Fitters who tighten large flange bolts use double-acting hydraulic torque wrenches, often where electric tools aren't allowed. They need a portable air-driven hydraulic pump that runs from the shop's or site's compressed air.

The wrench must advance while the fitter holds a button on his air pendant and retract when he lets go, dozens of times an hour. Most of a stroke meets little resistance and should be quick; only its end needs full pressure. He sets that pressure by hand against a gauge and locks it. With the pump stopped, he must be able to let the pressure out of both hoses before uncoupling them.

The pump stands on rough floors, indoors and out, in summer heat and near freezing. It gets knocked, and two people or a hook lift it by the top. It is a middle-priced trade tool: cost matters, but less than a stopped job.

It must accept a 3/8 NPT air line, the pendant's three 4 mm air tubes (supply, advance, stop), and hose couplers with 1/4 NPT threads, male for advance and female for retract.

| Target or limit | Value |
|---|---|
| Advance pressure, adjustable | 70 to 700 bar |
| Retract pressure | at most 200 bar |
| Pressure at any setting | at most 850 bar |
| Flow up to 60 bar, on 7 bar air | at least 3.5 L/min |
| Flow at 700 bar, on 7 bar air | at least 0.3 L/min |
| Advance and retract still shift at | 5 bar air |
| Oil carried | at least 7 L |
| Length × width × height, without hoses and pendant line | 500 × 350 × 500 mm |
| Mass without oil | at most 35 kg |
| Yearly volume | 500 |

**Design reasoning**

**Two speeds from one small motor**

The two flow targets pull apart. A single-stage pump giving 3.5 L/min at 700 bar needs 4.1 kW of oil power; the same flow at 60 bar needs 0.35 kW. A reciprocating air intensifier avoids the motor, but 700 bar from 7 bar air means a ratio of 100, so 3.5 L/min of oil takes 350 L/min of compressed air. At 60 strokes a minute that is an air cylinder of 5.8 L, nearly as big as the oil's 7 L. I choose a rotary pump with two stages.

A bought vane motor of 1.8 kW at 3,000 rpm gives 1,800 / 314 = 5.7 Nm. Six radial plungers share one eccentric with a 2.5 mm throw, hence a 5 mm stroke. Three are 6 mm in diameter and three 10 mm, taking turns round the shaft. They sweep 0.42 and 1.18 cm³ a turn. Together that is 4.8 L/min at 3,000 rpm. The small ones alone need 0.42 cm³ × 70 MPa / 2π = 4.7 Nm at 700 bar. If all six worked there, they would need 17.8 Nm. Small plungers of 8 mm would already ask 8.4 Nm.

The large plungers feed the high-pressure gallery through a check ball. An unloading spool, 5 mm in diameter against a 135 N spring, starts to lift at 69 bar. After 0.5 mm of overlap it spills the large plungers' oil at 78 bar, the check shuts, and the small ones go on alone. Full flow therefore lasts beyond 60 bar.

**Where the pump lives**

Beside the tank, the pump needs a suction line and a shaft seal, and a motor 128 mm across leaves only 222 of the 350 mm width for the tank and its guard. So the motor stands on the lid and the pump hangs below it in the oil. Leakage past the ground plungers simply returns to the tank, and the strainers stand 15 mm off the floor.

Everything that pumps or switches oil is fixed to one 6 mm aluminium cover, above or below it. The finished lid can run over a tray of oil, with the adjuster's and couplers' ports plugged, while the two preset valves inside the tank are set. The price is that these can't be reached later without lifting the lid.

The pump's body is a 30 mm hexagonal manifold of 42CrMo4, drilled with crossing galleries. Each element is a separate case-hardened block below it, so a worn bore costs one block and its matched plunger. The seal round a block's outlet is 15.25 mm across: 183 mm² × 70 MPa = 12.8 kN, or 6.4 kN for each of two M6 screws of class 12.9. A dowel takes the small blocks' sideways thrust of about 2 kN.

**Holding four pressures**

Three preset valves each have the same spring and housing; the area under pressure sets them apart. At 135 N a 3.1 mm seat opens at 179 bar for the retract line, and a 1.5 mm seat at 765 bar as the safety. The third is the unloader. It works the spring hardest, between about 630 and 890 MPa, and a stop ends its lift at 1.5 mm.

The fitter's own valve has a 2 mm seat and a 40.8 N/mm spring, so each millimetre of screw adds 130 bar. Between its stops it starts to open at 13 to 726 bar. At 700 bar the spring pushes with 220 N, and an M8 thread then takes about 0.2 × 220 N × 8 mm = 0.35 Nm at the T-handle. A wing nut locks it. The seats are loose, hardened rings, so wear doesn't scrap a body.

**Advance on air, retract on a spring**

A 10 mm spool sends pump oil to one coupler and drains the other. A valve that stays where it was thrown would keep pushing after the button is released, so a spring returns this one to retract. A 25 mm air piston with a 10 mm rod has 412 mm², which gives 206 N at 5 bar against at most 81 N of spring. The rod comes out through the cylinder's crown and carries a button: with the motor stopped, pressing it drains the retract hose and releasing it drains the advance hose. The button moves 7 mm at every stroke, and the gap under it, up to 7.5 mm, would nip a glove. So a collar turned on the crown stands 9 mm high round the button, and the gap never opens above its rim. The button is 10 mm high and still stands 1.5 mm proud when pressed home. Two holes drain the collar. The spool's neck has two flats, 6 mm apart, because gripping its ground lands to screw it into the piston would spoil them.

The motor's air valve is the opposite case. It should stay on between strokes, so I buy a double-pilot valve, which runs until the stop signal.

At rest the pump idles over the retract relief: 1.27 L/min × 179 bar is 0.38 kW of heat. The motor's exhaust is cold, so a lever can send it through a 15 mm copper loop in the oil, or straight to a muffler in cold weather.

**A box that can be knocked and lifted**

The tank is sand cast in A356 with 5 mm walls, 10 mm at the front where the glasses and drain screw in. A welded box would need 25 threaded bosses let in: 18 for the cover, four for feet, three for ports. At 500 a year a die doesn't pay, but a pattern does. The inward rim needs one core.

Two hoops of 18 × 2 mm tube guard the lid, joined by a 20 × 2 mm handle. A unit at the mass limit, with 7 L of oil, weighs about 41 kg. With 400 N at mid-span, simply supported over 263 mm, the handle sees 26.3 Nm / 464 mm³ = 57 MPa in S235, and about 67 MPa where a 3 mm vent hole weakens it, with a peak near 3 × 57 = 171 MPa at the hole's edge. The cage stands on eight of the cover's own screws and comes off whole.

The couplers stand 25 mm past the front corner plates, and about 49 mm with the hoses' halves screwed on. A knock there could break one under 700 bar. So a 12 mm bar of S355 runs forward from both front legs, down on either side and across below the couplers, 18 mm beyond the halves. Its sides stop an edge, its crosspiece a post. The same 400 N on the crosspiece gives 26.3 Nm / 170 mm³ = 155 MPa. The hoses must be off before the cage is lifted.

**Making and building it**

At 500 a year I use laser-cut plate, bent tube, and turned or milled bar. Plates keep one thickness each, and tubes get straight ends for their ferrules. Plungers, race, poppets and relief seats are 100Cr6, hardened through and ground. The shaft, directional spool, inlet seats and piston blocks are case-hardened 16MnCr5, with soft threads. Drilled passages are closed metal to metal by balls or cones. The pressure tube is 8 × 2 mm: 70 × (16 + 4) / (16 − 4) = 117 MPa. Motor, air units, gauge, couplers, fittings, bearings and screws are bought.

The elements are filled first, then screwed under the manifold round its shaft and race. Valve block and pump go onto the cover, then the motor on its flange, then the cooling loop. The lid closes the tank; bracket, supply tube and cage follow. Filter, adjuster, mufflers and couplers come last.

**Against the brief**

- Advance pressure 70 to 700 bar: the upper end is met by calculation, as the adjuster reaches 726, and for a spring 10% weak the stop sleeve need only be set 0.4 mm further up the screw; the sleeve, drawn at the 726 end, is locked on the test bench where the gauge reads 700. The lower end is to be tested: the cone starts to open at 13 bar, but below 78 bar both stages' flow, up to 4.8 L/min, must pass its 2 mm seat, and that lifts the pressure to somewhere near 70; if higher, it needs a wider seat and a stiffer spring.
- Retract at most 200 bar: not shown; it opens at 179, but the rise at 1.27 L/min must be measured and, past 200, the preset screw eased.
- At most 850 bar at any setting: not shown; the safety opens at 765, and its rise at that same flow must be measured and its setting lowered if need be. The couplers are rated for 700, so the sleeve stops the adjuster there, and the fitter must still set by the gauge.
- Flow: to be tested. After losses I expect 4 to 4.5 L/min at 60 bar and 0.4 to 0.6 at 700.
- Shifting at 5 bar: to be tested. Advance has 206 N against 81 N, and the spring alone returns the spool, with 81 N falling to 45 N; seal friction comes off both.
- Oil: met. The room under the rim is about 339 × 254 × 111 mm = 9.5 L, less about 1 L of pump and loop.
- Size: met, 495 × 310 × 448 mm as modelled.
- Mass: to be weighed; I estimate 31 kg dry and 37 kg filled.
- Interfaces: met; 3/8 NPT at the filter, 1/4 NPT at both couplers, and three 4 mm tubes.
- Volume: not shown; no metal piece needs a casting or pressing die, but machining hours must be worked out. Cost: not costed.
- Pressure out of both hoses: to be tested. Releasing the button joins the retract hose to the pump line again, so he must repeat it until the gauge reads zero.
- Lifting, knocks, cold and life: not shown beyond the still loads above. Welds, fatigue and bearings must be worked out, and a drop and a start near freezing tried.

The weak spots stay open. The mufflers stand outside the cage, by up to 18 mm, to keep them easy to reach and the cage small; they need guards. The front guard leaves the couplers open from above, where hands reach in, and the hoses' crimped ends can stand out beyond it: the couplers must move back, or the buyer allow more length. The short stroke spares the motor but limits flow at high pressure, and it leaves the small elements little compression for clearing air, so after filling the pump must run with its hoses coupled together. Oil temperature at long idle is untried, and its heat balance in summer must be worked out. The cooling loop still needs a clip, the supply tube has one short straight end to lengthen, the valve block and the lid are bolted down on rubber gaskets that may settle and need metal stops, and the manifold's long galleries need careful drilling.

design.py (build123d, millimetres) builds the pieces and their assembly, and ends with product, the parts list, where each made piece names the folder of its shop programs. Part 1 of 3:

FILE: design.py
"""Air-driven two-stage pump for hydraulic torque wrenches. From air at 7 bar: 4.5 L/min of oil at 60 bar, 0.6 L/min at 700 bar."""
from collections import namedtuple
from math import cos, radians, sin, sqrt, tan

from build123d import *


X, Y, Z = Vector(1, 0, 0), Vector(0, 1, 0), Vector(0, 0, 1)
CUT = Mode.SUBTRACT
Thread = namedtuple("Thread", "d pitch core")
Coil = namedtuple("Coil", "wire outer coils free fitted")
Element = namedtuple("Element", "d nose end pocket roof")
Plug = namedtuple("Plug", "thread bore seat ball length", defaults=(0, 0))
Bent = namedtuple("Bent", "d wall radii corners")
Bore = namedtuple("Bore", "at way d depth flat thread tapped", defaults=(False, None, 0))


def tapped(at, way, thread, length, depth=None, flat=False):
    return Bore(at, way, thread.core, depth or length + 2 * thread.pitch, flat, thread, length)


def polar(r, angle, z=0):
    return Vector(r * cos(radians(angle)), r * sin(radians(angle)), z)


def four(x, y):
    return [(x, y), (-x, y), (-x, -y), (x, -y)]


def perch(ball, hole):
    """How far a ball's centre stands off the edge of the hole that it lies on."""
    return sqrt(ball**2 - hole**2) / 2


M3, M4, M5, M6, M8, M10, M12 = Thread(3, 0.5, 2.5), Thread(4, 0.7, 3.3), Thread(5, 0.8, 4.2), Thread(6, 1, 5), Thread(8, 1.25, 6.8), Thread(10, 1.5, 8.5), Thread(12, 1.75, 10.2)
M10F, M12F, M14F = Thread(10, 1, 9), Thread(12, 1, 11), Thread(14, 1, 13)
M16F, M18F, M22F = Thread(16, 1.5, 14.5), Thread(18, 1.5, 16.5), Thread(22, 1.5, 20.5)
G18, G12, G34 = Thread(9.73, 0.907, 8.8), Thread(20.96, 1.814, 19.25), Thread(26.44, 1.814, 24.5)
G14, NPT14, NPT38, UNF34 = Thread(13.16, 1.337, 11.8), Thread(13.72, 1.411, 11.1), Thread(17.15, 1.411, 14.5), Thread(19.05, 1.588, 17.5)
# Taper threads are drawn parallel, and rubber seals unsqueezed

LENGTH, WIDTH, HEIGHT = 428, 281, 448  # rear loops to front corner plates, over the hoops, over the handle
LAP = 0.01  # play of plungers and spools, each ground to suit its honed bore
SEAL_T = 1  # copper sealing ring
PLUG_GAP, VALVE_GAP = 1, 0.3  # plugs and valves tighten on their noses, so their hexagons stand off
GROOVE_2, GROOVE_15 = 1.5, 1.15  # depth of face grooves for O-ring cords of 2 and 1.5
ROOT_R = 0.5  # inside corners of hardened pins

# Cage
TUBE_D, LEG_X, LEG_Y, HOOP_Z, HOOP_KNEE_X, HOOP_SLOPE = 18, 177, (WIDTH - 18) / 2, 411, 64, 40
HANDLE_D, HANDLE_X, HANDLE_SLOPE = 20, -78, 20
PLATE_T, LOBE_R, SCREW_IN, SCREW_ALONG, PLATE_EDGE, PLATE_REACH = 5, 12, 12, 32, 4, 57
GUSSET_L, GUSSET_H, GUSSET_T = 17, 26, 3
SLOT_W, SLOT_H, SLOT_X = 4, 12, LEG_X - 5.5  # across each foot of a hoop, for the gusset's tongue
LOOP_D, LOOP_W, LOOP_R, LOOP_ROOT_R, LOOP_Z, LOOP_HALF, LOOP_ROOT = 8, 23, 11, 18, 263, 142, 92
GUARD_D, GUARD_R, GUARD_Z, GUARD_REACH, GUARD_DROP = 12, 18, 270, 73, 105  # ends 18 past the couplers with the hoses' halves on

# Tank and cover
TANK_L, TANK_W, TANK_H, TANK_R, RIM_R = 356, 266, 128, 5, 3
DRAFT = 1  # the tank's walls lean for the sand mould
WALL, FRONT_WALL, RIM_W, RIM_T, BOSS_D, BOSS_H = 5, 10, 21, 12, 18, 17
RIM_BOSS = (0, 0), (14.5, 0), (12, -1.5), (10, -5), (0, -5)  # under each cover screw, so that its hole stays blind
TANK_MOUTH = TANK_L - 2 * RIM_W, TANK_W - 2 * RIM_W, 10  # length, width, corner radius
FOOT_D, FOOT_H, FEET = 20, 12, four(140, 95)
GLASS_Y, GLASS_ZS, DRAIN_Z = 83, (39, 113), 15
COVER_L, COVER_W, COVER_T, COVER_R = TANK_L - 2 * RIM_R, TANK_W - 2 * RIM_R, 6, 8
GASKET_T, GASKET_GAP = 1, 0.8  # free, and drawn down by the screws
DECK = FOOT_H + TANK_H + GASKET_GAP + COVER_T  # top of the cover
ROW_X, ROW_Y, SIDE_PITCH, END_Y = LEG_X - SCREW_IN, LEG_Y - SCREW_IN, 82.5, 40
LONG_SCREWS = four(LEG_X - SCREW_ALONG, ROW_Y) + four(ROW_X, LEG_Y - SCREW_ALONG) + [(-ROW_X, END_Y), (-ROW_X, -END_Y)]
SHORT_SCREWS = four(SIDE_PITCH, ROW_Y) + [(0, ROW_Y), (0, -ROW_Y), (ROW_X, END_Y), (ROW_X, -END_Y)]
FILLER, COOLER_IN, COOLER_OUT = (59, -94), (78, 93), (-77, 93)
FILLER_STUD, VENT_TURN = 8, 540  # the filler cap is tight when screwed home, and breathes when backed off so far

# Motor and its flange
MOTOR_X, MOTOR_Y, FLANGE_D, FLANGE_T, BOLTS = -46, -16, 168, 15, four(52, 52)
MOTOR_PORT_X, MOTOR_PORT_Y, MOTOR_PORT_Z = 36, -51, 39
SPIGOT_D, SPIGOT_H, MOTOR_PCD, DRIVE_D, DRIVE_L, KEY_W, KEY_L = 70, 2.5, 85, 14, 30, 5, 16  # IEC 71 B14 face
MOTOR_SCREWS, MOTOR_SINK, WASHER_T = [polar(MOTOR_PCD / 2, 45 + 90 * k) for k in range(4)], 7, 1.5
FLANGE_GROOVE_D, FLANGE_GROOVE_W = 161.5, 2  # O-ring 160 x 1.5, outside the bolts
CLINCH_D, CLINCH_H, CLINCH_SHANK = 10.5, 5.5, 1.4  # nuts in the cover: motor and flange lift off, and the pump stays

# Pump, z from the manifold's underside: 0.42 + 1.18 cm3 a turn, 4.7 Nm at 700 bar
MANIFOLD_AF, MANIFOLD_T, LIP, LIP_D = 138, 30, 3, 42
BELL_D, BELL_H, BELL_SCREWS, SINK_D = 108, 25, [polar(48, a) for a in (30, 150, 270)], 13.6  # the bearing housing hangs under the cover
CENTRE_D, CENTRE_PLAY = 48, 0.03  # its two spigots line up manifold and motor flange
PUMP = Vector(MOTOR_X, MOTOR_Y, DECK - COVER_T - BELL_H - MANIFOLD_T)
JOURNAL_D, SHAFT_D, LOWER_OD, LOWER_W, UPPER_OD, UPPER_W = 25, 28, 47, 12, 37, 7  # bearings 6005 and 6805
LOWER_BORE, UPPER_BORE = LOWER_OD - 0.02, UPPER_OD - 0.02  # N7, as the load turns with the shaft
SEAT_D, FLOAT_D = JOURNAL_D + 0.01, JOURNAL_D - 0.01  # k5 locates the shaft; g6 slides in the upper bearing
BELL_TOP = MANIFOLD_T + BELL_H + COVER_T + FLANGE_T - SPIGOT_H - 1
LOWER_SHOULDER, UPPER_SEAT, SHAFT_END = LIP + LOWER_W, BELL_TOP - UPPER_W, BELL_TOP + 1
UPPER_SHOULDER, BELL_END, REGISTER = UPPER_SEAT - 1, LOWER_SHOULDER + 0.5, FLANGE_T - SPIGOT_H - 0.5
SOCKET, KEYWAY_W, KEYWAY_L, KEYWAY_TO, SHAFT_HOLE_D = Bore((0, 0, SHAFT_END), -Z, DRIVE_D + 0.1, DRIVE_L), KEY_W + 0.05, 22, 9.3, 50
FLANGE_BORE = [(60, 0), (60, GROOVE_2), (CENTRE_D, GROOVE_2), (CENTRE_D, REGISTER), (SPIGOT_D, REGISTER), (SPIGOT_D, FLANGE_T)]  # O-ring 56 x 2, two registers
BELL_BORE = [(UPPER_OD + 0.6, BELL_TOP), (UPPER_BORE, BELL_TOP - 0.6), (UPPER_BORE, UPPER_SEAT), (UPPER_OD - 4, UPPER_SEAT), (UPPER_OD - 4, BELL_END)]
MANIFOLD_BORE = [(CENTRE_D, MANIFOLD_T), (CENTRE_D, LOWER_SHOULDER + 1), (LOWER_BORE, LOWER_SHOULDER + 0.1), (LOWER_BORE, LIP), (LIP_D, LIP), (LIP_D, 0)]
THROW, CRANK_D, CRANK_END, CRANK_L, CRANK_ANGLE = 2.5, 18, -20.5, 16.5, 30
RACE_D, RACE_W, NEEDLE_OD = 36, 16, 24  # needle bearing HK1816
RACE_BORE = NEEDLE_OD - 0.02  # N6
WEIGHT_D, WEIGHT_OFFSET, WEIGHT_SCREWS = 46, -6, [(THROW, 4), (THROW, -4)]

# Pump elements, x outward. Each squeezes trapped air to 0.4 bar or more and its outlet opens at 0.12, so it primes itself
SMALL, LARGE = Element(d=6, nose=9, end=55, pocket=10.5, roof=2.5), Element(d=10, nose=0, end=57, pocket=11.5, roof=5)
HEAD_D, HEAD_T, BARREL_D, NECK_R, TIP_L, TIP_GAP, PLUNGER_Z = 14, 3, 10.5, 2, 2, 0.5, -12.5
ELEMENT_R, ELEMENT_L, ELEMENT_W, ELEMENT_H, THROAT_R, PORT_R = 36, 35, 38, 32, 55, 60
ELEMENT_SCREWS, STATIONS = [(56, 14), (56, -14)], range(0, 360, 60)  # small and large plungers take turns
DOWEL_D, DOWEL_L, DOWEL_UP, DOWEL_R = 5, 10, 6, 42
INLET_Z, INLET_D, DISC_D, DISC_T, DISC_STEM, INLET_LIFT = -20, 7.5, 9, 1.8, 2.4, 1.2  # opens at 0.04 bar to 28 mm2
OUTLET_BALL, THROAT_D, THROAT_L, POCKET_L, SPRING_HOLE_D, SPRING_HOLE_L = 6, 4, 18.6, 5.3, 4.3, 4
INLET_SPRING, OUTLET_SPRING = Coil(0.3, 4, 10, 7.9, 7), Coil(0.25, 4, 6, 5.8, 4.65)
BALL_LIFT = POCKET_L - perch(OUTLET_BALL, THROAT_D) - perch(OUTLET_BALL, SPRING_HOLE_D)  # until it meets the mouth of its spring's hole
SEAT_AF, SEAT_HEAD, SEAT_TAIL, SEAT_EDGE, STRAINER_D, STRAINER_H = 16, 6, 8, 0.4, 46, 15  # the strainers stand 15 off the floor
SEAT_NOSE = ELEMENT_H + INLET_Z + PLUG_GAP

# Drillings are shut metal to metal on their own edge, by a ball under a set screw or by a plug's cone
GALLERY_PLUG, CROSS_PLUG, PASSAGE_PLUG = Plug(M10, 7, 13, 8, 10), Plug(M8, 5, 11, 6, 6), Plug(M6, 3, 9, 4.5, 6)
LONG_PLUG, SHORT_PLUG, CHECK_PLUG = Plug(M14F, 10.5, 16), Plug(M10F, 3, 9), Plug(M12F, 8.5, 12.5)
INLET_PLUG, PLUG_AF, LONG_PLUG_AF, PLUG_HEAD = Plug(M14F, LARGE.pocket, ELEMENT_H + INLET_Z - SEAT_EDGE), 16, 18, 6
RISER_D, LOW_Z, HIGH_Z = 4, 9, 20
STAGE_BALL, STAGE_D, STAGE_DEPTH, STAGE_LIFT = 7, 5, 27, 1.2  # the check between the two stages
STAGE_TOP = STAGE_DEPTH - perch(STAGE_BALL, STAGE_D) - STAGE_BALL / 2
STAGE_SPRING = STAGE_TOP + 0.5 - OUTLET_SPRING.fitted

# Pressure valves, z from under the hexagon. The nose of each relief clamps a hardened seat on an O-ring 4 x 1.5
NOSE_END, SEAT_T, SEAT_Z, SPILL_D, SPILL_Z = -14, 3, -13, 2.5, -11.7
# Preset valves: 135 N gives 179 bar on the retract seat and 765 on the safety seat; the unloader spills from 78
HOUSING_AF, HOUSING_HEX, HOUSING_L, HOUSING_STUD, HOUSING_FLOOR, HOUSING_NOSE, HOUSING_MOUTH = 16, 8, 40, 8, 2, 9.6, 6.5
HOUSING_D, HOUSING_BAND, LOCK_Z = 15.5, (14.5, 15, 18), 28
STEM_D, RETRACT_SEAT_D, SAFETY_SEAT_D, CONE_ANGLE, PRESET_LIFT, OVERLAP = 5, 3.1, 1.5, 30, 1.5, 0.5
PRESET_SPRING, PRESET_SPRING_Z, PRESET_SCREW_L, PRESET_PIN_D = Coil(1.8, 9.6, 6, 22.6, 19), 5, 16, 5.2
UNLOADER_END, UNLOADER_GROOVE = -33, (3, -22, NOSE_END - OVERLAP)  # diameter, from, to
UNLOADER_BALANCE = [(STEM_D - 0.6, UNLOADER_END + z, UNLOADER_END + z + 0.5) for z in (3, 7)]

# Pressure adjuster: 130 bar for each mm of the screw, 13 to 726 bar
RELIEF_AF, RELIEF_HEX, RELIEF_L, RELIEF_STUD, TEE_D, TEE_L, TEE_Z = 22, 10, 29, 9, 12, 44, 68
RELIEF_NOSE, RELIEF_MOUTH, RELIEF_BORE, RELIEF_BORE_END, RELIEF_SEAT_D = 15.5, 13.2, 12.5, 21, 2
CONE_NECK, CONE_HEAD_Z, RELIEF_SPRING_Z, TAIL_D, TAIL_Z, TAIL_L = 4, -10.5, -6, 3, 9, 8
SLEEVE_D, SLEEVE_L, WING_HUB = 10, 18, 10.4
PUSHER_L, TENON_D, TENON_L, PIN_D, SCREW_IN_TRAVEL = 6, 6, 9, 2.5, 2.5
RELIEF_SPRING = Coil(2, 12, 4, 21.1, 18)
PUSHER_Z = RELIEF_SPRING_Z + RELIEF_SPRING.fitted
PUSHER_GROOVE, SCREW_RELIEF = (10.1, PUSHER_Z + 2, PUSHER_Z + 4), (6.2, PUSHER_Z + PUSHER_L, PUSHER_Z + PUSHER_L + 2)
RELIEF_ROOM = [(RELIEF_MOUTH, NOSE_END), (RELIEF_MOUTH, CONE_HEAD_Z + 0.2), (RELIEF_BORE, CONE_HEAD_Z + 0.9), (RELIEF_BORE, RELIEF_BORE_END)]

# Valve block, from its underside on the spool's axis
BLOCK = Vector(121, 45, DECK + GASKET_GAP)
BLOCK_X0, BLOCK_X1, BLOCK_Y0, BLOCK_Y1, BLOCK_H, SLOPE_Z = -24, 36, -100, 25, 65, 35
COUPLER_TILT, COUPLER_Z, ADVANCE_Y, RETRACT_Y = 10, 49, -24, -66
PORT_STUD, PORT_HEX, PORT_END, COUPLER_FOOT = 12, (3, 9), 19.5, 10
GAUGE_TILT, GAUGE_Y, RELIEF_Z, LINE_Z, RETRACT_X = 20, -87, 43, 27, 20
P_X, B_X, A_Y, CROSS_Y, GAUGE_LINK_X, RETURN_D, FEED_D = -12, 18, -12.5, -78, 23, 7, 3.8  # P pump, A advance, B retract
BLOCK_SCREWS, WINDOW = [(x, y) for x in (-15, 27) for y in (16, -52)], (2, -80, 42, 28)
ADAPTER_AF, ADAPTER_NOSE, ADAPTER_NECK, ADAPTER_L, ADAPTER_SOCKET, GAUGE_FEED_L = 28, 12, 13, 34, 18, 20
GAUGE_D, GAUGE_UP, DIAL_D, DIAL_Z = 108, 73, 100, 31
COUPLER_WAY, GAUGE_WAY = X.rotate(Axis.Y, -COUPLER_TILT), Z.rotate(Axis.Y, -GAUGE_TILT)
COUPLERS = [Vector(BLOCK_X1 - (COUPLER_Z - SLOPE_Z) * tan(radians(COUPLER_TILT)), y, COUPLER_Z) for y in (ADVANCE_Y, RETRACT_Y)]
GAUGE_SEAT = Vector(GAUGE_LINK_X, GAUGE_Y, RELIEF_Z) + GAUGE_WAY * GAUGE_FEED_L

# Directional valve, z from the top of the block
VALVE_L, VALVE_W, VALVE_H, VALVE_SCREWS = 48, 50, 24, four(17.5, 19.5)
LUG_X, LUG_W, LUG_H, LUG_LOW = 34, 22, 35, 27
CYLINDER_D, CYLINDER_H, CYLINDER_FOOT, COLLAR_D, COLLAR_Z, CROWN_D, PILOT_Z = 36, 48, 4, 43, (12, 20), 29, 39
SPOOL_D, PORT_D, LAND, STROKE, A_Z, P_Z, B_Z, NOSE_Z = 10, 3, 4, 7, 6, 13, 20, 30
PISTON_D, PISTON_H, PISTON_CUP, PISTON_PIP, SPOOL_THREAD = 25, 20, 11, 31, 11
SPOOL_Z, PISTON_Z = A_Z + PORT_D / 2, NOSE_Z + STROKE
SPOOL_L, LANDS_L, NOSE_D, CUP_D = PISTON_Z + PISTON_CUP - SPOOL_Z, B_Z - A_Z + LAND, PISTON_D - 0.1, 19.5
SPOOL_GROOVE, PISTON_GROOVE = (7, LAND, LANDS_L - LAND), (21.6, 14, 16.6)  # O-ring 21.5 x 2
SPOOL_FLATS, FLATS_Z = 6, (24.5, 29)  # for a spanner, on the spool's neck just below the piston
BALANCE_GROOVES = [(SPOOL_D - 0.6, land + z, land + z + 0.5) for land in (0, LANDS_L - LAND) for z in (1, 2.5)]  # oil can't press the spool aside
CYLINDER_BORE = [(30.2, 0), (30.2, GROOVE_2), (PISTON_D + 0.6, GROOVE_2),  # O-ring 26 x 2, lead-in, bore
                 (PISTON_D, GROOVE_2 + 1), (PISTON_D, PISTON_Z - VALVE_H + PISTON_H + 4)]
PILOT_ROOM, CROWN_Z = (16, PISTON_Z - VALVE_H + PISTON_PIP), CYLINDER_H + 2
ROD_D, BUTTON_D, BUTTON_H, BUTTON_STUD = 10, 22, 10, 8  # the piston's rod comes out through the crown, and carries the dump button
SHIELD_D, SHIELD_H = BUTTON_D + 2, 9  # room in the crown's collar, which is taller than the gap of up to 7.5 under the button
ROD_END, ROD_GROOVE = CROWN_Z + VALVE_H - PISTON_Z + STROKE + 0.5, (ROD_D + 2.4, CROWN_Z - 4, CROWN_Z - 2)  # O-ring 10 x 1.5

# Air side
BRACKET_X, BRACKET_W, BRACKET_H, BRACKET_T, BRACKET_FOOT = -156, 110, 204, 6, 40
BRACKET_Z = DECK + PLATE_T
FILTER_X, AIR_VALVE_X, AIR_VALVE_Y, AIR_VALVE_HALF, AIR_Z, AIR_DROP, AIR_STROKE = -202, -135, 27, 28, BRACKET_Z + 158, 18, 11
CONDUIT_Y, CONDUIT_Z, BOWL_PITCH, MOUNT_DROP, MOUNT_T = -29.5, BRACKET_Z + 55, 93, 30, 4
FILTER_BOLTS, AIR_VALVE_SCREWS = (CONDUIT_Y - 17, CONDUIT_Y + 17), (-18, 18)
ELBOW_UP, TUBE_SEAT, PUSH_SEAT, STUD_L, EXHAUST_UP, BALL_VALVE_HALF = 16, 21, 12, 9, 86, 25
AIR_TUBE_D, AIR_BORE, OIL_TUBE_D, OIL_SEAT, BULKHEAD_SEAT = 12, 10, 8, 15, 16
COOLER_D, COOLER_X, COOLER_Y, COOLER_Z, COOLER_KNEE_Y, COOLER_SEAT, BULKHEAD_L = 15, -145, -102, 50, 10, 31, 38
MOTOR = Vector(MOTOR_X, MOTOR_Y, DECK + FLANGE_T)
MOTOR_IN, MOTOR_OUT = (MOTOR + (x, MOTOR_PORT_Y, MOTOR_PORT_Z) for x in (-MOTOR_PORT_X, MOTOR_PORT_X))
AIR_VALVE = Vector(AIR_VALVE_X, AIR_VALVE_Y, AIR_Z)
AIR_OUT = AIR_VALVE - (0, AIR_VALVE_HALF, AIR_DROP)
BALL_VALVE = MOTOR_OUT + (0, -ELBOW_UP, EXHAUST_UP)

# Springs
PLUNGER_RS = [RACE_D / 2 + THROW * cos(radians(a - CRANK_ANGLE)) for a in STATIONS]
PLUNGER_SPRINGS = [Coil(1.2, 13.5, 4, 25, ELEMENT_R - HEAD_T - r) for r in PLUNGER_RS]  # one spring, as it sits at each station
SPOOL_SPRING = Coil(1.6, 18, 3, 27, STROKE + PISTON_CUP)


def gallery_mouth(station, side, z):
    """Where the gallery through a station's port leaves the manifold's flat that faces toward side."""
    return polar(PORT_R, station, z) + polar(MANIFOLD_AF / 2 - PORT_R * cos(radians(30)), side), polar(1, side)


def port(at, way, thread, stud, depth=None, flat=False):
    """A tapped hole whose thread runs 1.5 pitches past the stud that is screwed into it."""
    return tapped(at, way, thread, round(stud + 1.5 * thread.pitch + 0.05, 1), depth, flat)


def drilling(at, out, plug, depth, flat=False):
    """A passage, and the tapped mouth that ends at its sealing edge."""
    point = 0.3 * (plug.thread.core - plug.bore) if plug.ball else 0
    return [tapped(at, -out, plug.thread, plug.seat - point - 1.5 * plug.thread.pitch, plug.seat - point, not plug.ball), Bore(at, -out, plug.bore, depth, flat)]


def valve_cavity(at, out, thread, stud, drain_out, drain_l, feed_l=0):
    """A valve's tapped hole with a flat floor and a drain to the tank; for a relief, also the seat's gland and its feed."""
    depth = -NOSE_END - VALVE_GAP + SEAT_T * bool(feed_l)
    hole = port(at, -out, thread, stud - VALVE_GAP, depth, True)
    drain = Bore(at - out * (hole.tapped + 2.1) + drain_out * drain_l, -drain_out, 4, drain_l - thread.core / 2 + 1.5)
    return [hole, drain, *[Bore(at, -out, 7.2, depth + GROOVE_15, True), Bore(at, -out, 3, feed_l)] * bool(feed_l)]


# Drillings; galleries that cross the manifold are drilled from both ends
OUTLET, OUTLET_WAY = gallery_mouth(0, 30, HIGH_Z)
CHECK_AT, CHECK_WAY = gallery_mouth(120, 150, HIGH_Z)  # from the large plungers' gallery into a small plunger's riser

UNLOADER_AT, PRESET_WAY = gallery_mouth(300, 330, HIGH_Z)  # across a large plunger's riser to the small plungers' gallery
SAFETY_AT = UNLOADER_AT + polar(38, 60)  # both presets face sideways, and are set with the pump running over a tray
MANIFOLD_PLUGS = [gallery_mouth(*end) for end in ((240, 210, HIGH_Z), (60, 30, HIGH_Z), (180, 210, HIGH_Z), (60, 90, LOW_Z), (120, 90, LOW_Z), (240, 270, LOW_Z), (300, 270, LOW_Z))]

MANIFOLD_HOLES = [
    *[port(p + Z * MANIFOLD_T, -Z, M6, 9) for p in BELL_SCREWS],
    *[port(Vector(p).rotate(Axis.Z, a), Z, M6, 8) for a in STATIONS for p in ELEMENT_SCREWS],
    *[h for a in STATIONS for h in (Bore(polar(PORT_R, a), Z, RISER_D, HIGH_Z), Bore(polar(THROAT_R, a), Z, SPRING_HOLE_D, SPRING_HOLE_L, True))],
    *[h for mouth in MANIFOLD_PLUGS for h in drilling(*mouth, GALLERY_PLUG, MANIFOLD_AF / 2 + 0.5)],
    port(OUTLET, -OUTLET_WAY, G14, PORT_STUD), Bore(OUTLET, -OUTLET_WAY, GALLERY_PLUG.bore, MANIFOLD_AF / 2 + 0.5),
    *drilling(CHECK_AT, CHECK_WAY, CHECK_PLUG, STAGE_DEPTH, True), Bore(CHECK_AT, -CHECK_WAY, STAGE_D, 50),
    *valve_cavity(UNLOADER_AT, PRESET_WAY, M12F, HOUSING_STUD, polar(1, 240), 17.5), Bore(UNLOADER_AT, -PRESET_WAY, STEM_D - 0.2, 48),
    *valve_cavity(SAFETY_AT, PRESET_WAY, M12F, HOUSING_STUD, -Z, HIGH_Z, 29),
]
UNLOADER_BORE = Bore(UNLOADER_AT, -PRESET_WAY, STEM_D, 38, True)
DOWEL_HOLES = [Bore(polar(DOWEL_R, a), Z, DOWEL_D - 0.02, DOWEL_UP + 0.5) for a in STATIONS[::2]]

VALVE_PORTS, A_FEED = [(0, A_Y), (P_X, 0), (B_X, 0)], Z.rotate(Axis.X, -20)
CROSS_PLUGS, GAUGE_LINK = [(Vector(BLOCK_X0, CROSS_Y, RELIEF_Z), -X), (Vector(B_X, RETRACT_Y, 0), -Z)], (Vector(GAUGE_LINK_X, BLOCK_Y0, RELIEF_Z), -Y)
LINES = [Vector(x, BLOCK_Y1, LINE_Z) for x in (P_X, B_X)]
INLET, RELIEF_AT, RETRACT_AT = Vector(P_X + 4, CROSS_Y, 0), Vector(0, BLOCK_Y0, RELIEF_Z), Vector(RETRACT_X, BLOCK_Y0, LINE_Z)
BLOCK_HOLES = [
    *[tapped((x, y, 0), Z, M6, 11) for x, y in BLOCK_SCREWS],
    *[tapped((x, y, BLOCK_H), -Z, M5, 7.2) for x, y in VALVE_SCREWS],
    port(INLET, Z, G14, PORT_STUD), Bore(INLET, Z, 6, RELIEF_Z + 3),
    *[Bore((0, 0, z), way, RETURN_D, BLOCK_H / 2 + 1) for z, way in ((0, Z), (BLOCK_H, -Z))],
    *[h for at in LINES for h in drilling(at, Y, LONG_PLUG, BLOCK_Y1 - CROSS_Y - 2)],
    Bore(A_FEED + (0, A_Y, BLOCK_H), -A_FEED, FEED_D, BLOCK_H - RELIEF_Z + 2), *[Bore((x, y, BLOCK_H), -Z, FEED_D, BLOCK_H - LINE_Z - 3.5) for x, y in VALVE_PORTS[1:]],
    # cross passages: pump line to the adjuster, retract line to its coupler, and pump line on to the gauge
    *[h for mouth, depth in zip(CROSS_PLUGS, (GAUGE_LINK_X - BLOCK_X0 + 2, COUPLER_Z - 4)) for h in drilling(*mouth, CROSS_PLUG, depth)],
    *drilling(*GAUGE_LINK, PASSAGE_PLUG, CROSS_Y - BLOCK_Y0),
    *[port(at, -COUPLER_WAY, G14, PORT_STUD, depth) for at, depth in zip(COUPLERS, (37, 16.5))],  # G1/4 ports to ISO 1179
    Bore(GAUGE_SEAT + GAUGE_WAY * 7, -GAUGE_WAY, 18, 6.2, True), Bore(GAUGE_SEAT + GAUGE_WAY * 7, -GAUGE_WAY, 15.5, 7, True),  # the step confines the copper ring
    port(GAUGE_SEAT, -GAUGE_WAY, M12F, ADAPTER_NOSE - SEAL_T, flat=True), Bore(GAUGE_SEAT, -GAUGE_WAY, 2.8, GAUGE_FEED_L),
    *valve_cavity(RELIEF_AT, -Y, M18F, RELIEF_STUD, -Z, RELIEF_Z, 22), *valve_cavity(RETRACT_AT, -Y, M12F, HOUSING_STUD, -Z, LINE_Z, 25),
    *[Bore(at, Y, thread.d + 3.25, GROOVE_15 - VALVE_GAP, True) for at, thread in ((RELIEF_AT, M18F), (RETRACT_AT, M12F))],  # O-rings 18 and 12 x 1.5
]

VALVE_PLUGS = [(Vector(0, -VALVE_W / 2, A_Z), -Y), (Vector(LUG_X, 0, B_Z), X)]
P_PLUG = Vector(-VALVE_L / 2, 0, P_Z)
SPOOL_BORE = Bore((0, 0, NOSE_Z), -Z, SPOOL_D, NOSE_Z + 1)
VALVE_HOLES = [
    *[Bore((x, y, 0), Z, 5.5, VALVE_H + 1) for x, y in VALVE_SCREWS],
    *[Bore((x, y, 0), Z, FEED_D, z + 2) for (x, y), z in zip(VALVE_PORTS, (A_Z, P_Z, B_Z - 1.5))],
    *[Bore((x, y, 0), Z, 8.1, GROOVE_15, True) for x, y in VALVE_PORTS], Bore((0, 0, 0), Z, 14, GROOVE_15, True),  # O-rings 5 x 1.5 and 11 x 1.5
    *drilling(*VALVE_PLUGS[0], PASSAGE_PLUG, VALVE_W / 2 - 4), *drilling(*VALVE_PLUGS[1], PASSAGE_PLUG, LUG_X - 4), *drilling(P_PLUG, -X, SHORT_PLUG, VALVE_L / 2 - 4),
]

TANK_PORTS = [Vector(TANK_L / 2 - 1 - (TANK_H - z) * tan(radians(DRAFT)), y, z) for y, z in ((GLASS_Y, GLASS_ZS[0]), (GLASS_Y, GLASS_ZS[1]), (0, DRAIN_Z))]
TANK_HOLES = [
    *[tapped((x, y, TANK_H), -Z, M6, 11) for x, y in LONG_SCREWS + SHORT_SCREWS],
    *[tapped((x, y, 0), Z, M6, 9.5) for x, y in FEET],
    *[Bore(at + X * 2, -X, d, 2, True) for at, d in zip(TANK_PORTS, (32, 32, 26))],
    *[tapped(at, -X, thread, length, length + 3, True) for at, thread, length in zip(TANK_PORTS, (G12, G12, UNF34), (13, 24, 15))],
]
FILLER_THREAD = tapped((*FILLER, COVER_T), -Z, G34, COVER_T + 4)  # three turns hold a cap that is tightened by hand
CLINCH_HOLES, SUNK_HOLES = [Bore((MOTOR_X + x, MOTOR_Y + y, COVER_T), -Z, CLINCH_D, COVER_T + 1) for x, y in BOLTS], [Bore(p + (MOTOR_X, MOTOR_Y, COVER_T), -Z, 6.6, COVER_T + 1) for p in BELL_SCREWS]
BELL_HOLES = [*[Bore(p + Z * MANIFOLD_T, Z, 6.6, BELL_H + 1) for p in BELL_SCREWS], Bore((BELL_D / 2, 0, MANIFOLD_T + 18), -X, 6, BELL_D / 2 - 14)]  # the last lets air out and oil rise
FLANGE_HOLES = [*[Bore((x, y, 0), Z, 9, FLANGE_T + 1) for x, y in BOLTS], *[h for p in MOTOR_SCREWS for h in (Bore(p, Z, 6.6, FLANGE_T + 1), Bore(p, Z, 11, MOTOR_SINK, True))]]
SHAFT_HOLES = [*[tapped((x, y, CRANK_END), Z, M4, 8.5) for x, y in WEIGHT_SCREWS], Bore((SHAFT_D / 2, 0, SHAFT_END - KEYWAY_L), -X, 6, 9)]  # the keyway runs out in a cross hole
BRACKET_THREADS = [tapped((y, AIR_Z - MOUNT_DROP - BRACKET_Z, BRACKET_T), -Z, M6, BRACKET_T + 2) for y in FILTER_BOLTS]
PILOT_PORT = Vector(1.5 - CYLINDER_D / 2, 0, PILOT_Z)
CYLINDER_HOLES = [*[Bore((x, y, 0), Z, 5.5, CYLINDER_FOOT + 1) for x, y in VALVE_SCREWS], Bore(PILOT_PORT - X * 1.5, X, 15, 1.5, True), tapped(PILOT_PORT, X, G18, 8, 11.5),
                  *[Bore(polar(CROWN_D / 2, a, CROWN_Z + 1.5), polar(-1, a), 4, 3.5) for a in (90, 270)]]  # the last two drain the crown's collar
SPOOL_HOLES = [Bore((0, 0, 0), Z, 4, 23), Bore((0, 4, 21), -Y, PORT_D, 8)]
PISTON_THREAD, BUTTON_THREAD = tapped((0, 0, PISTON_CUP), Z, M6, SPOOL_THREAD + 2), port((0, 0, ROD_END), -Z, M5, BUTTON_STUD)
HOUSING_HOLES = [tapped((0, 0, HOUSING_L), -Z, M12, 20, HOUSING_L - HOUSING_FLOOR, True), Bore((0, 0, HOUSING_FLOOR), -Z, STEM_D + 2 * ROOT_R, ROOT_R)]
LOCK_THREAD = tapped((0, HOUSING_D / 2, LOCK_Z), -Y, M3, 4.5)
NOSE_HOLES = [Bore((0, 0, NOSE_END), Z, HOUSING_MOUTH, 5, True), Bore((0, 0, NOSE_END), Z, STEM_D + 0.2, HOUSING_FLOOR - NOSE_END + 1)]
HOUSING_SPILLS, RELIEF_SPILLS = ([Bore(polar(d / 2, a, SPILL_Z), polar(-1, a), SPILL_D, 2.5) for a in range(0, 360, 90)] for d in (HOUSING_NOSE, RELIEF_NOSE))
TAIL_GUIDE = Bore((0, 0, PUSHER_Z), Z, TAIL_D + 0.2, TAIL_L + 0.5)
SLEEVE_THREAD = tapped((0, 0, SLEEVE_L), -Z, M8, SLEEVE_L + 3)
RELIEF_THREAD = tapped((0, 0, RELIEF_L), -Z, M8, RELIEF_L - RELIEF_BORE_END + 3)
ADAPTER_HOLES = [tapped((0, 0, ADAPTER_L), -Z, G12, 15, ADAPTER_SOCKET, True), Bore((0, 0, ADAPTER_L), -Z, 7, ADAPTER_SOCKET + 3),
                 Bore((0, 0, -ADAPTER_NOSE), Z, 4, ADAPTER_NOSE + ADAPTER_L - ADAPTER_SOCKET)]
PIN_HOLE = Bore((0, TEE_D / 2, TEE_Z), -Y, PIN_D, TEE_D)
TEE_HOLES = [Bore((-TEE_D / 2, 0, 0), X, TENON_D, TENON_L + 0.5, True), Bore((0, TEE_D / 2, 0), -Y, PIN_D, TEE_D)]
MOTOR_HOLES = [*[tapped(p, Z, M6, 14) for p in MOTOR_SCREWS], *[tapped(p - MOTOR, Y, NPT38, 12, 45) for p in (MOTOR_IN, MOTOR_OUT)]]
FILTER_PORTS = [tapped((0, -115, 0), Y, NPT38, 12, 90), tapped((0, BRACKET_W / 2, 0), -Y, NPT38, 12, 90)]
AIR_VALVE_HOLES = [tapped((0, AIR_VALVE_HALF, 0), -Y, NPT38, 11, 12), tapped((0, -AIR_VALVE_HALF, -AIR_DROP), Y, NPT38, 11, 12),
                   *[tapped((-15, y, -MOUNT_DROP), X, M5, 12) for y in AIR_VALVE_SCREWS]]
PILOT_PORTS = [tapped(at, way, M5, 5.5, 6, True) for at, way in (((0, 0, 25), -Z), ((15, 10, 0), -X), ((15, 10, -52), -X), ((0, 0, -59), Z))]
BALL_VALVE_PORTS = [tapped(out * BALL_VALVE_HALF, -out, NPT38, 11, 11.5) for out in (Y, -Y, -Z)]
COUPLER_PORT = tapped((0, 0, COUPLER_FOOT), Z, NPT14, 12, 14, True)  # 1/4 NPT
STREET_PORT, OUTLET_PORT = tapped((30, 0, ELBOW_UP), -X, NPT38, 11, 12), tapped((0, 21, 52), -Y, NPT38, 11, 12)

# Bent pieces, by the corners of their centre lines
HOOP_H, HANDLE_RISE = HOOP_Z - BRACKET_Z, HEIGHT - HANDLE_D / 2 - HOOP_Z
HOOP = Bent(TUBE_D, 2, [3 * TUBE_D] * 3, [(-LEG_X, 0, 0), (-LEG_X, 0, HOOP_H), (HOOP_KNEE_X, 0, HOOP_H),
                                          (LEG_X, 0, HOOP_H - (LEG_X - HOOP_KNEE_X) * tan(radians(HOOP_SLOPE))), (LEG_X, 0, 0)])
HANDLE_END, HANDLE_KNEE = polar(4, HANDLE_SLOPE), LEG_Y - HANDLE_RISE / tan(radians(HANDLE_SLOPE))
HANDLE = Bent(HANDLE_D, 2, [125] * 2, [(HANDLE_END.X - LEG_Y, HANDLE_END.Y, 0), (-HANDLE_KNEE, HANDLE_RISE, 0), (HANDLE_KNEE, HANDLE_RISE, 0), (LEG_Y - HANDLE_END.X, HANDLE_END.Y, 0)])
HANDLE_VENT = Bore((0, HANDLE_RISE - HANDLE_D / 2, 0), Y, 3, 4)  # vents the handle while it is welded
LOOP_BACK = 2 * LEG_X + LOBE_R + (TUBE_D + LOOP_D) / 2 - LENGTH
LOOP_TOP = [(0, LOOP_ROOT), (LOOP_BACK + LOOP_W, LOOP_ROOT), (LOOP_BACK + LOOP_W, LOOP_HALF), (LOOP_BACK, LOOP_HALF)]
LOOP = Bent(LOOP_D, None, [LOOP_ROOT_R, *[LOOP_R] * 4, LOOP_ROOT_R], [(x, 0, z) for x, z in LOOP_TOP] + [(x, 0, -z) for x, z in LOOP_TOP[::-1]])
GUARD_SIDE = [(0, 0), (GUARD_REACH, 0), (GUARD_REACH, -GUARD_DROP)]
GUARD = Bent(GUARD_D, None, [GUARD_R] * 4, [(x, -LEG_Y, z) for x, z in GUARD_SIDE] + [(x, LEG_Y, z) for x, z in GUARD_SIDE[::-1]])


def pipe(d, wall, *corners):
    """A tube bent at two diameters, and the place of its first end."""
    return Bent(d, wall, [2 * d] * (len(corners) - 2), [Vector(c) - corners[0] for c in corners]), Pos(corners[0])


SUPPLY_TOP, EXHAUST_KNEE_Y = 356, 10
SUPPLY, SUPPLY_AT = pipe(AIR_TUBE_D, 1, AIR_OUT + (0, -ELBOW_UP, TUBE_SEAT), *[(p.X, p.Y - ELBOW_UP, SUPPLY_TOP) for p in (AIR_OUT, MOTOR_IN)], MOTOR_IN + (0, -ELBOW_UP, TUBE_SEAT))
EXHAUST, EXHAUST_AT = pipe(AIR_TUBE_D, 1, BALL_VALVE + Y * (BALL_VALVE_HALF + TUBE_SEAT), (BALL_VALVE.X, EXHAUST_KNEE_Y, BALL_VALVE.Z), (*COOLER_IN, BALL_VALVE.Z), (*COOLER_IN, DECK + BULKHEAD_SEAT))
COOLER, COOLER_AT = pipe(COOLER_D, 1, (*COOLER_IN, DECK - COOLER_SEAT), (*COOLER_IN, COOLER_Z), (COOLER_IN[0], COOLER_Y, COOLER_Z), (COOLER_X, COOLER_Y, COOLER_Z),
                         (COOLER_X, COOLER_KNEE_Y, COOLER_Z), (*COOLER_OUT, COOLER_Z), (*COOLER_OUT, DECK - COOLER_SEAT))
PRESSURE, PRESSURE_AT = pipe(OIL_TUBE_D, 2, PUMP + OUTLET + OUTLET_WAY * OIL_SEAT, PUMP + OUTLET + OUTLET_WAY * 65,
                             (BLOCK.X + INLET.X, BLOCK.Y + INLET.Y, PUMP.Z - 13), BLOCK + INLET - Z * OIL_SEAT)  # hoop stress 117 MPa at 700 bar


# Features, used inside BuildPart

def on(at, way, x=None):
    """A place with its z along way."""
    return Plane(origin=at, x_dir=x, z_dir=way).location

def turned(*corners, at=Location(), mode=Mode.ADD):
    """Revolves an outline of (diameter, z) corners."""
    with BuildPart() as solid:
        with BuildSketch(Plane.XZ):
            Polygon(*[(d / 2, z) for d, z in corners], align=None)
        revolve(axis=Axis.Z)
    return add(at * solid.part, mode=mode)


def rod(d, z0, z1, at=Location(), mode=Mode.ADD):
    with Locations(at * Pos(0, 0, (z0 + z1) / 2)):
        Cylinder(d / 2, z1 - z0, mode=mode)


def hexagon(flats, z0, z1, at=Location(), mode=Mode.ADD):
    with BuildSketch(at * Pos(0, 0, z0)) as section:
        RegularPolygon(flats / 2, 6, major_radius=False)
    extrude(section.sketch, z1 - z0, mode=mode)


def slab(x0, x1, y0, y1, z0, z1, mode=Mode.ADD):
    with Locations((x0, y0, z0)):
        Box(x1 - x0, y1 - y0, z1 - z0, align=Align.MIN, mode=mode)

def drill(*bores):
    tools = []
    for h in bores:
        mouth = [(h.thread.d, 0), (h.thread.d, h.tapped), (h.d, h.tapped)] if h.thread else [(h.d, 0)]
        tools.append(turned((0, 0), *mouth, (h.d, h.depth), (0, h.depth + (0 if h.flat else 0.3 * h.d)), at=on(h.at, h.way), mode=Mode.PRIVATE))
    add(tools, mode=CUT)


def groove(d, z0, z1):
    turned((d, z0), (d + 10, z0), (d + 10, z1), (d, z1), mode=CUT)


def round_roots(part, radius=ROOT_R):
    fillet([edge for edge in part.edges().filter_by(GeomType.CIRCLE) if edge.is_interior], radius)


def hollow(corners):
    turned((0, corners[0][1]), *corners, (0, corners[-1][1]), mode=CUT)


def holes(d, places):
    with Locations(*places):
        Circle(d / 2, mode=CUT)


def stud(thread, length):
    """Corners of a male thread below z = 0, with its lead-in and relief. A hollow one is short, but stronger than its neck."""
    root, lead = thread.d - 1.4 * thread.pitch, 0.7 * thread.pitch
    return (0, -length), (root, -length), (thread.d, lead - length), (thread.d, -1.5), (root, -1.5), (root, 0)


def cone_stud(plug, tip):
    """Corners of a plug's thread below z = 0, from the tip of the 90 degree cone that seals."""
    neck, edge = plug.thread.d - 1.4 * plug.thread.pitch, -PLUG_GAP - plug.seat
    return *[(d, edge + (d - plug.bore) / 2) for d in (tip, neck)], *stud(plug.thread, plug_thread(plug))[1:]


def plug_thread(plug):
    return PLUG_GAP + plug.seat - 3 * plug.thread.pitch


def cone(seat_d, stem=STEM_D):
    """Corners of a poppet's point as it lies on its seat."""
    run = 1 / (2 * tan(radians(CONE_ANGLE)))
    return (0, SEAT_Z - (seat_d - 0.6) * run), (0.6, SEAT_Z - (seat_d - 0.6) * run), (stem, SEAT_Z + (stem - seat_d) * run)


def bent(tube):
    with BuildPart() as part:
        with BuildLine() as path:
            FilletPolyline(*tube.corners, radius=tube.radii)
        with BuildSketch(on(tube.corners[0], Vector(tube.corners[1]) - tube.corners[0])):
            Circle(tube.d / 2)
            if tube.wall:
                Circle(tube.d / 2 - tube.wall, mode=CUT)
        sweep(path=path.wire())
    return part.part


def ring(bore, outside, length):
    with BuildPart() as part:
        turned((bore, 0), (outside, 0), (outside, length), (bore, length))
    return part.part


# Tank and cover

def tank_outside():
    with BuildPart() as part:
        with BuildSketch(Plane.XY.offset(TANK_H)):
            Rectangle(TANK_L, TANK_W)
        extrude(amount=-TANK_H, taper=DRAFT)
        fillet(part.edges().filter_by_position(Axis.Z, -1, TANK_H - 1), TANK_R)
        fillet(part.faces().sort_by(Axis.Z)[-1].edges(), RIM_R)
    return part.part


def tank_room(above=0):
    """The oil's room, under an inward rim and round the bosses"""
    with BuildPart() as part:
        with BuildSketch(Pos((WALL - FRONT_WALL) / 2, 0, TANK_H - RIM_T)):
            Rectangle(TANK_L - WALL - FRONT_WALL - 0.5, TANK_W - 2 * WALL - 0.5)
        extrude(amount=WALL + RIM_T - TANK_H, taper=DRAFT)
        fillet(part.edges(), 3)
        with BuildSketch(Plane.XY.offset(TANK_H - RIM_T)):
            RectangleRounded(*TANK_MOUTH)
        extrude(amount=RIM_T + above)
        for foot in FEET:
            turned((0, WALL), (BOSS_D + 8, WALL), (BOSS_D + 1, WALL + 3), (BOSS_D, BOSS_H), (0, BOSS_H), at=Pos(foot), mode=CUT)
        for screw in LONG_SCREWS + SHORT_SCREWS:
            turned(*RIM_BOSS, at=Pos(*screw, TANK_H - RIM_T), mode=CUT)
    return part.part


def make_tank():
    with BuildPart() as part:
        add(tank_outside())
        add(tank_room(), mode=CUT)
        drill(*TANK_HOLES)
    return part.part


def make_tank_gasket():
    with BuildPart() as part:
        with BuildSketch():
            RectangleRounded(COVER_L, COVER_W, COVER_R)
            RectangleRounded(*TANK_MOUTH, mode=CUT)
            holes(6.6, LONG_SCREWS + SHORT_SCREWS)
        extrude(amount=GASKET_T)
    return part.part


def block_openings():
    """Under the valve block: its screws, the return, and a window for the inlet and the relief drains"""
    holes(6.6, BLOCK_SCREWS)
    holes(RETURN_D + 4, [(0, 0)])
    with Locations(WINDOW[:2]):
        RectangleRounded(*WINDOW[2:], 5, mode=CUT)


def cover_blank():
    with BuildPart() as part:
        with BuildSketch():
            RectangleRounded(COVER_L, COVER_W, COVER_R)
            holes(6.6, LONG_SCREWS + SHORT_SCREWS)
            holes(M22F.d + 0.5, [COOLER_IN, COOLER_OUT])
            holes(SHAFT_HOLE_D, [(MOTOR_X, MOTOR_Y)])
            with Locations((BLOCK.X, BLOCK.Y)):
                block_openings()
        extrude(amount=COVER_T)
    return part.part


def make_cover():
    with BuildPart() as part:
        add(cover_blank())
        drill(FILLER_THREAD, *CLINCH_HOLES, *SUNK_HOLES)
        for hole in SUNK_HOLES:
            turned((0, 0), (SINK_D, 0), (0, -SINK_D / 2), at=Pos(hole.at), mode=CUT)
    return part.part


# Cage and bracket

def make_hoop():
    with BuildPart() as part:
        add(bent(HOOP))
        with Locations((-SLOT_X, 0), (SLOT_X, 0)):
            Box(SLOT_W, TUBE_D, 2 * SLOT_H, mode=CUT)
    return part.part


def make_rear_loop():
    return bent(LOOP)


def make_front_guard():
    with BuildPart() as part:
        add(bent(GUARD))
        with Locations((0, -LEG_Y), (0, LEG_Y)):  # coped to the hoops' front legs
            Cylinder(TUBE_D / 2, 2 * GUARD_D, mode=CUT)
    return part.part


def make_handle():
    with BuildPart() as part:
        add(bent(HANDLE))
        with Locations((-LEG_Y, 0), (LEG_Y, 0)):  # coped to the hoops
            Cylinder(TUBE_D / 2, 2 * HANDLE_D, mode=CUT)
        drill(HANDLE_VENT)
    return part.part


def make_corner_plate():
    with BuildPart() as part:
        with BuildSketch() as outline:
            Polygon((-PLATE_EDGE, -PLATE_EDGE), (-PLATE_REACH, -PLATE_EDGE), (-PLATE_EDGE, -PLATE_REACH), align=None)
            fillet(outline.vertices().sort_by_distance((0, 0))[1:], SCREW_IN - PLATE_EDGE)
            SlotCenterPoint((-7, -7), (0, 0), 2 * LOBE_R)
            holes(7, [(-SCREW_IN, -SCREW_ALONG), (-SCREW_ALONG, -SCREW_IN)])
            holes(5, [(0, 0)])  # vents the hoop while it is welded
        extrude(amount=PLATE_T)
    return part.part


def make_gusset():
    with BuildPart() as part:
        with BuildSketch():
            Polygon((-2, 0), (GUSSET_L, 0), (GUSSET_L, 2), (1.5, GUSSET_H), (0, GUSSET_H), (0, SLOT_H - 0.5), (-2, SLOT_H - 0.5), align=None)
        extrude(amount=GUSSET_T)
    return part.part


def bracket_blank():
    with BuildPart() as part:
        with BuildSketch() as outline:
            Rectangle(BRACKET_W, BRACKET_H, align=(Align.CENTER, Align.MIN))
            fillet(outline.vertices().group_by(Axis.Y)[-1], 5)
            holes(M16F.d + 0.5, [(CONDUIT_Y, CONDUIT_Z - BRACKET_Z)])
            holes(6, [(AIR_VALVE_Y + y, AIR_Z - MOUNT_DROP - BRACKET_Z) for y in AIR_VALVE_SCREWS])
        extrude(amount=BRACKET_T)
    return part.part


def make_bracket():
    with BuildPart() as part:
        add(bracket_blank())
        drill(*BRACKET_THREADS)
    return part.part


def make_bracket_foot():
    with BuildPart() as part:
        with BuildSketch():
            with Locations((ROW_X + (BRACKET_FOOT - COVER_L) / 2, 0)):
                RectangleRounded(BRACKET_FOOT, BRACKET_W, 2)
            holes(6.6, [(0, -END_Y), (0, END_Y)])
        extrude(amount=PLATE_T)
    return part.part


# Drive and pump

def make_motor_flange():
    with BuildPart() as part:
        rod(FLANGE_D, 0, FLANGE_T)
        chamfer(part.edges().filter_by(GeomType.CIRCLE), 1)
        hollow(FLANGE_BORE)
        add(ring(FLANGE_GROOVE_D - FLANGE_GROOVE_W, FLANGE_GROOVE_D + FLANGE_GROOVE_W, GROOVE_15), mode=CUT)
        drill(*FLANGE_HOLES)
    return part.part


def make_bearing_housing():
    spigot, top = CENTRE_D - CENTRE_PLAY, MANIFOLD_T + BELL_H
    with BuildPart() as part:
        turned((0, BELL_END), (spigot - 1.4, BELL_END), (spigot, BELL_END + 1.2), (spigot, MANIFOLD_T), (BELL_D - 2, MANIFOLD_T), (BELL_D, MANIFOLD_T + 1),
               (BELL_D, top - 1), (BELL_D - 2, top), (spigot, top), (spigot, BELL_TOP - 1.2), (spigot - 1.4, BELL_TOP), (0, BELL_TOP))
        hollow(BELL_BORE)
        drill(*BELL_HOLES)
    return part.part


def manifold_blank():
    with BuildPart() as part:
        hexagon(MANIFOLD_AF, 0, MANIFOLD_T)
    return part.part


def make_manifold():
    with BuildPart() as part:
        add(manifold_blank())
        hollow(MANIFOLD_BORE)
        drill(*MANIFOLD_HOLES, *DOWEL_HOLES, UNLOADER_BORE)
    return part.part


def make_eccentric_shaft():
    cheek, pin = CRANK_END + CRANK_L, CRANK_D - LAP
    with BuildPart() as part:
        turned((0, cheek), (SEAT_D - 1, cheek), (SEAT_D, cheek + 1.5), (SEAT_D, LOWER_SHOULDER), (SHAFT_D, LOWER_SHOULDER), (SHAFT_D, UPPER_SHOULDER),
               (FLOAT_D, UPPER_SHOULDER), (FLOAT_D, SHAFT_END - 1), (FLOAT_D - 1, SHAFT_END), (0, SHAFT_END))
        turned((0, CRANK_END), (pin - 1, CRANK_END), (pin, CRANK_END + 0.9), (pin, cheek), (0, cheek), at=Pos(THROW, 0))
        drill(SOCKET, *SHAFT_HOLES)
        hollow([(SOCKET.d + 1, SHAFT_END), (SOCKET.d, SHAFT_END - 0.5)])
        slab(0, KEYWAY_TO, -KEYWAY_W / 2, KEYWAY_W / 2, SHAFT_END - KEYWAY_L, SHAFT_END, CUT)  # DIN 6885 keyway, sliding fit
    return part.part


def make_cam_race():
    with BuildPart() as part:
        rod(RACE_D, 0, RACE_W)
        rod(RACE_BORE, 0, RACE_W, mode=CUT)
        chamfer(part.edges().filter_by(GeomType.CIRCLE), 0.5)
    return part.part


def make_counterweight():
    with BuildPart() as part:
        with BuildSketch():
            with Locations((WEIGHT_OFFSET, 0)):
                Circle(WEIGHT_D / 2)
            holes(4.5, WEIGHT_SCREWS)
        extrude(amount=PLATE_T)
    return part.part


def plunger_bore(size):
    return Bore((ELEMENT_R - size.nose, 0, PLUNGER_Z), X, size.d, size.end + size.nose - ELEMENT_R, True)


def element_holes(size):
    inlet, throat, seat = (PORT_R, 0, -ELEMENT_H), (THROAT_R, 0, 0), ELEMENT_H + INLET_Z
    return [
        *[Bore((x, y, 0), -Z, 6.6, ELEMENT_H + 1) for x, y in ELEMENT_SCREWS],
        Bore(throat, -Z, THROAT_D, THROAT_L, True), Bore(throat, -Z, OUTLET_BALL + 0.4, POCKET_L, True),  # the pocket guides the ball
        Bore((PORT_R, 0, 0), -Z, 6, POCKET_L - 0.3, True), Bore(((THROAT_R + PORT_R) / 2, 0, 0), -Z, 15.25, GROOVE_15, True),  # the way out beside it; O-ring 12 x 1.5
        *drilling(inlet, -Z, INLET_PLUG, seat + 0.1, True), Bore(inlet, Z, size.pocket, seat + size.roof, True),
        Bore(inlet, Z, SPRING_HOLE_D, seat + DISC_T + INLET_SPRING.fitted, True),
    ]


DOWEL_SOCKET = Bore((DOWEL_R, 0, 0), -Z, DOWEL_D + 0.1, DOWEL_L - DOWEL_UP + 0.5)


def piston_block(size, *bores):
    with BuildPart() as part:
        slab(ELEMENT_R, ELEMENT_R + ELEMENT_L, -ELEMENT_W / 2, ELEMENT_W / 2, -ELEMENT_H, 0)
        if size.nose:  # the barrel runs on inside the spring, and guides the plunger close to its head
            rod(BARREL_D, 0, size.nose, on((ELEMENT_R, 0, PLUNGER_Z), -X))
            round_roots(part)
        drill(*element_holes(size), plunger_bore(size), *bores)
    return part.part


def make_small_piston_block():
    return piston_block(SMALL, DOWEL_SOCKET)


def make_large_piston_block():
    return piston_block(LARGE)


def plunger_length(size):
    return size.end - TIP_GAP - RACE_D / 2 - THROW


def plunger(size, root):
    d, length = size.d - LAP, plunger_length(size)
    with BuildPart() as part:
        turned((0, 0), (HEAD_D - 1, 0), (HEAD_D, 0.5), (HEAD_D, HEAD_T), (d, HEAD_T), (d, length - TIP_L), (0.8 * size.d, length), (0, length))
        round_roots(part, root)
    return part.part


def make_small_plunger():
    return plunger(SMALL, NECK_R)


def make_large_plunger():
    return plunger(LARGE, ROOT_R)


def make_inlet_seat():
    tail = [(d, SEAT_HEAD - z) for d, z in stud(G14, SEAT_TAIL)[::-1]]  # G1/4 for the strainer
    with BuildPart() as part:
        turned((0, -SEAT_NOSE), *cone_stud(INLET_PLUG, INLET_PLUG.bore - 2 * SEAT_EDGE), *tail)
        hexagon(SEAT_AF, 0, SEAT_HEAD)
        rod(INLET_D, -SEAT_NOSE, SEAT_HEAD + SEAT_TAIL, mode=CUT)
    return part.part


def make_inlet_poppet():  # its stem is guided in the spring, and ends the lift
    with BuildPart() as part:
        rod(DISC_D, 0, DISC_T)
        rod(DISC_STEM, DISC_T, DISC_T + INLET_SPRING.fitted - INLET_LIFT)
        round_roots(part)
    return part.part


def cone_plug(plug, flats, *pin):
    corners = *pin, *cone_stud(plug, plug.bore - 1.5)
    with BuildPart() as part:
        turned((0, corners[0][1]), *corners, (0, 0))
        hexagon(flats, 0, PLUG_HEAD)
    return part.part


def make_long_plug():
    return cone_plug(LONG_PLUG, LONG_PLUG_AF)


def make_short_plug():
    return cone_plug(SHORT_PLUG, PLUG_AF)


def make_check_plug():  # its pin carries the spring and ends the ball's lift
    end, shoulder, root = (-PLUG_GAP - depth for depth in (STAGE_TOP - STAGE_LIFT, STAGE_SPRING, CHECK_PLUG.seat + 0.75))
    return cone_plug(CHECK_PLUG, PLUG_AF, (3, end), (3, shoulder), (5, shoulder), (5, root))
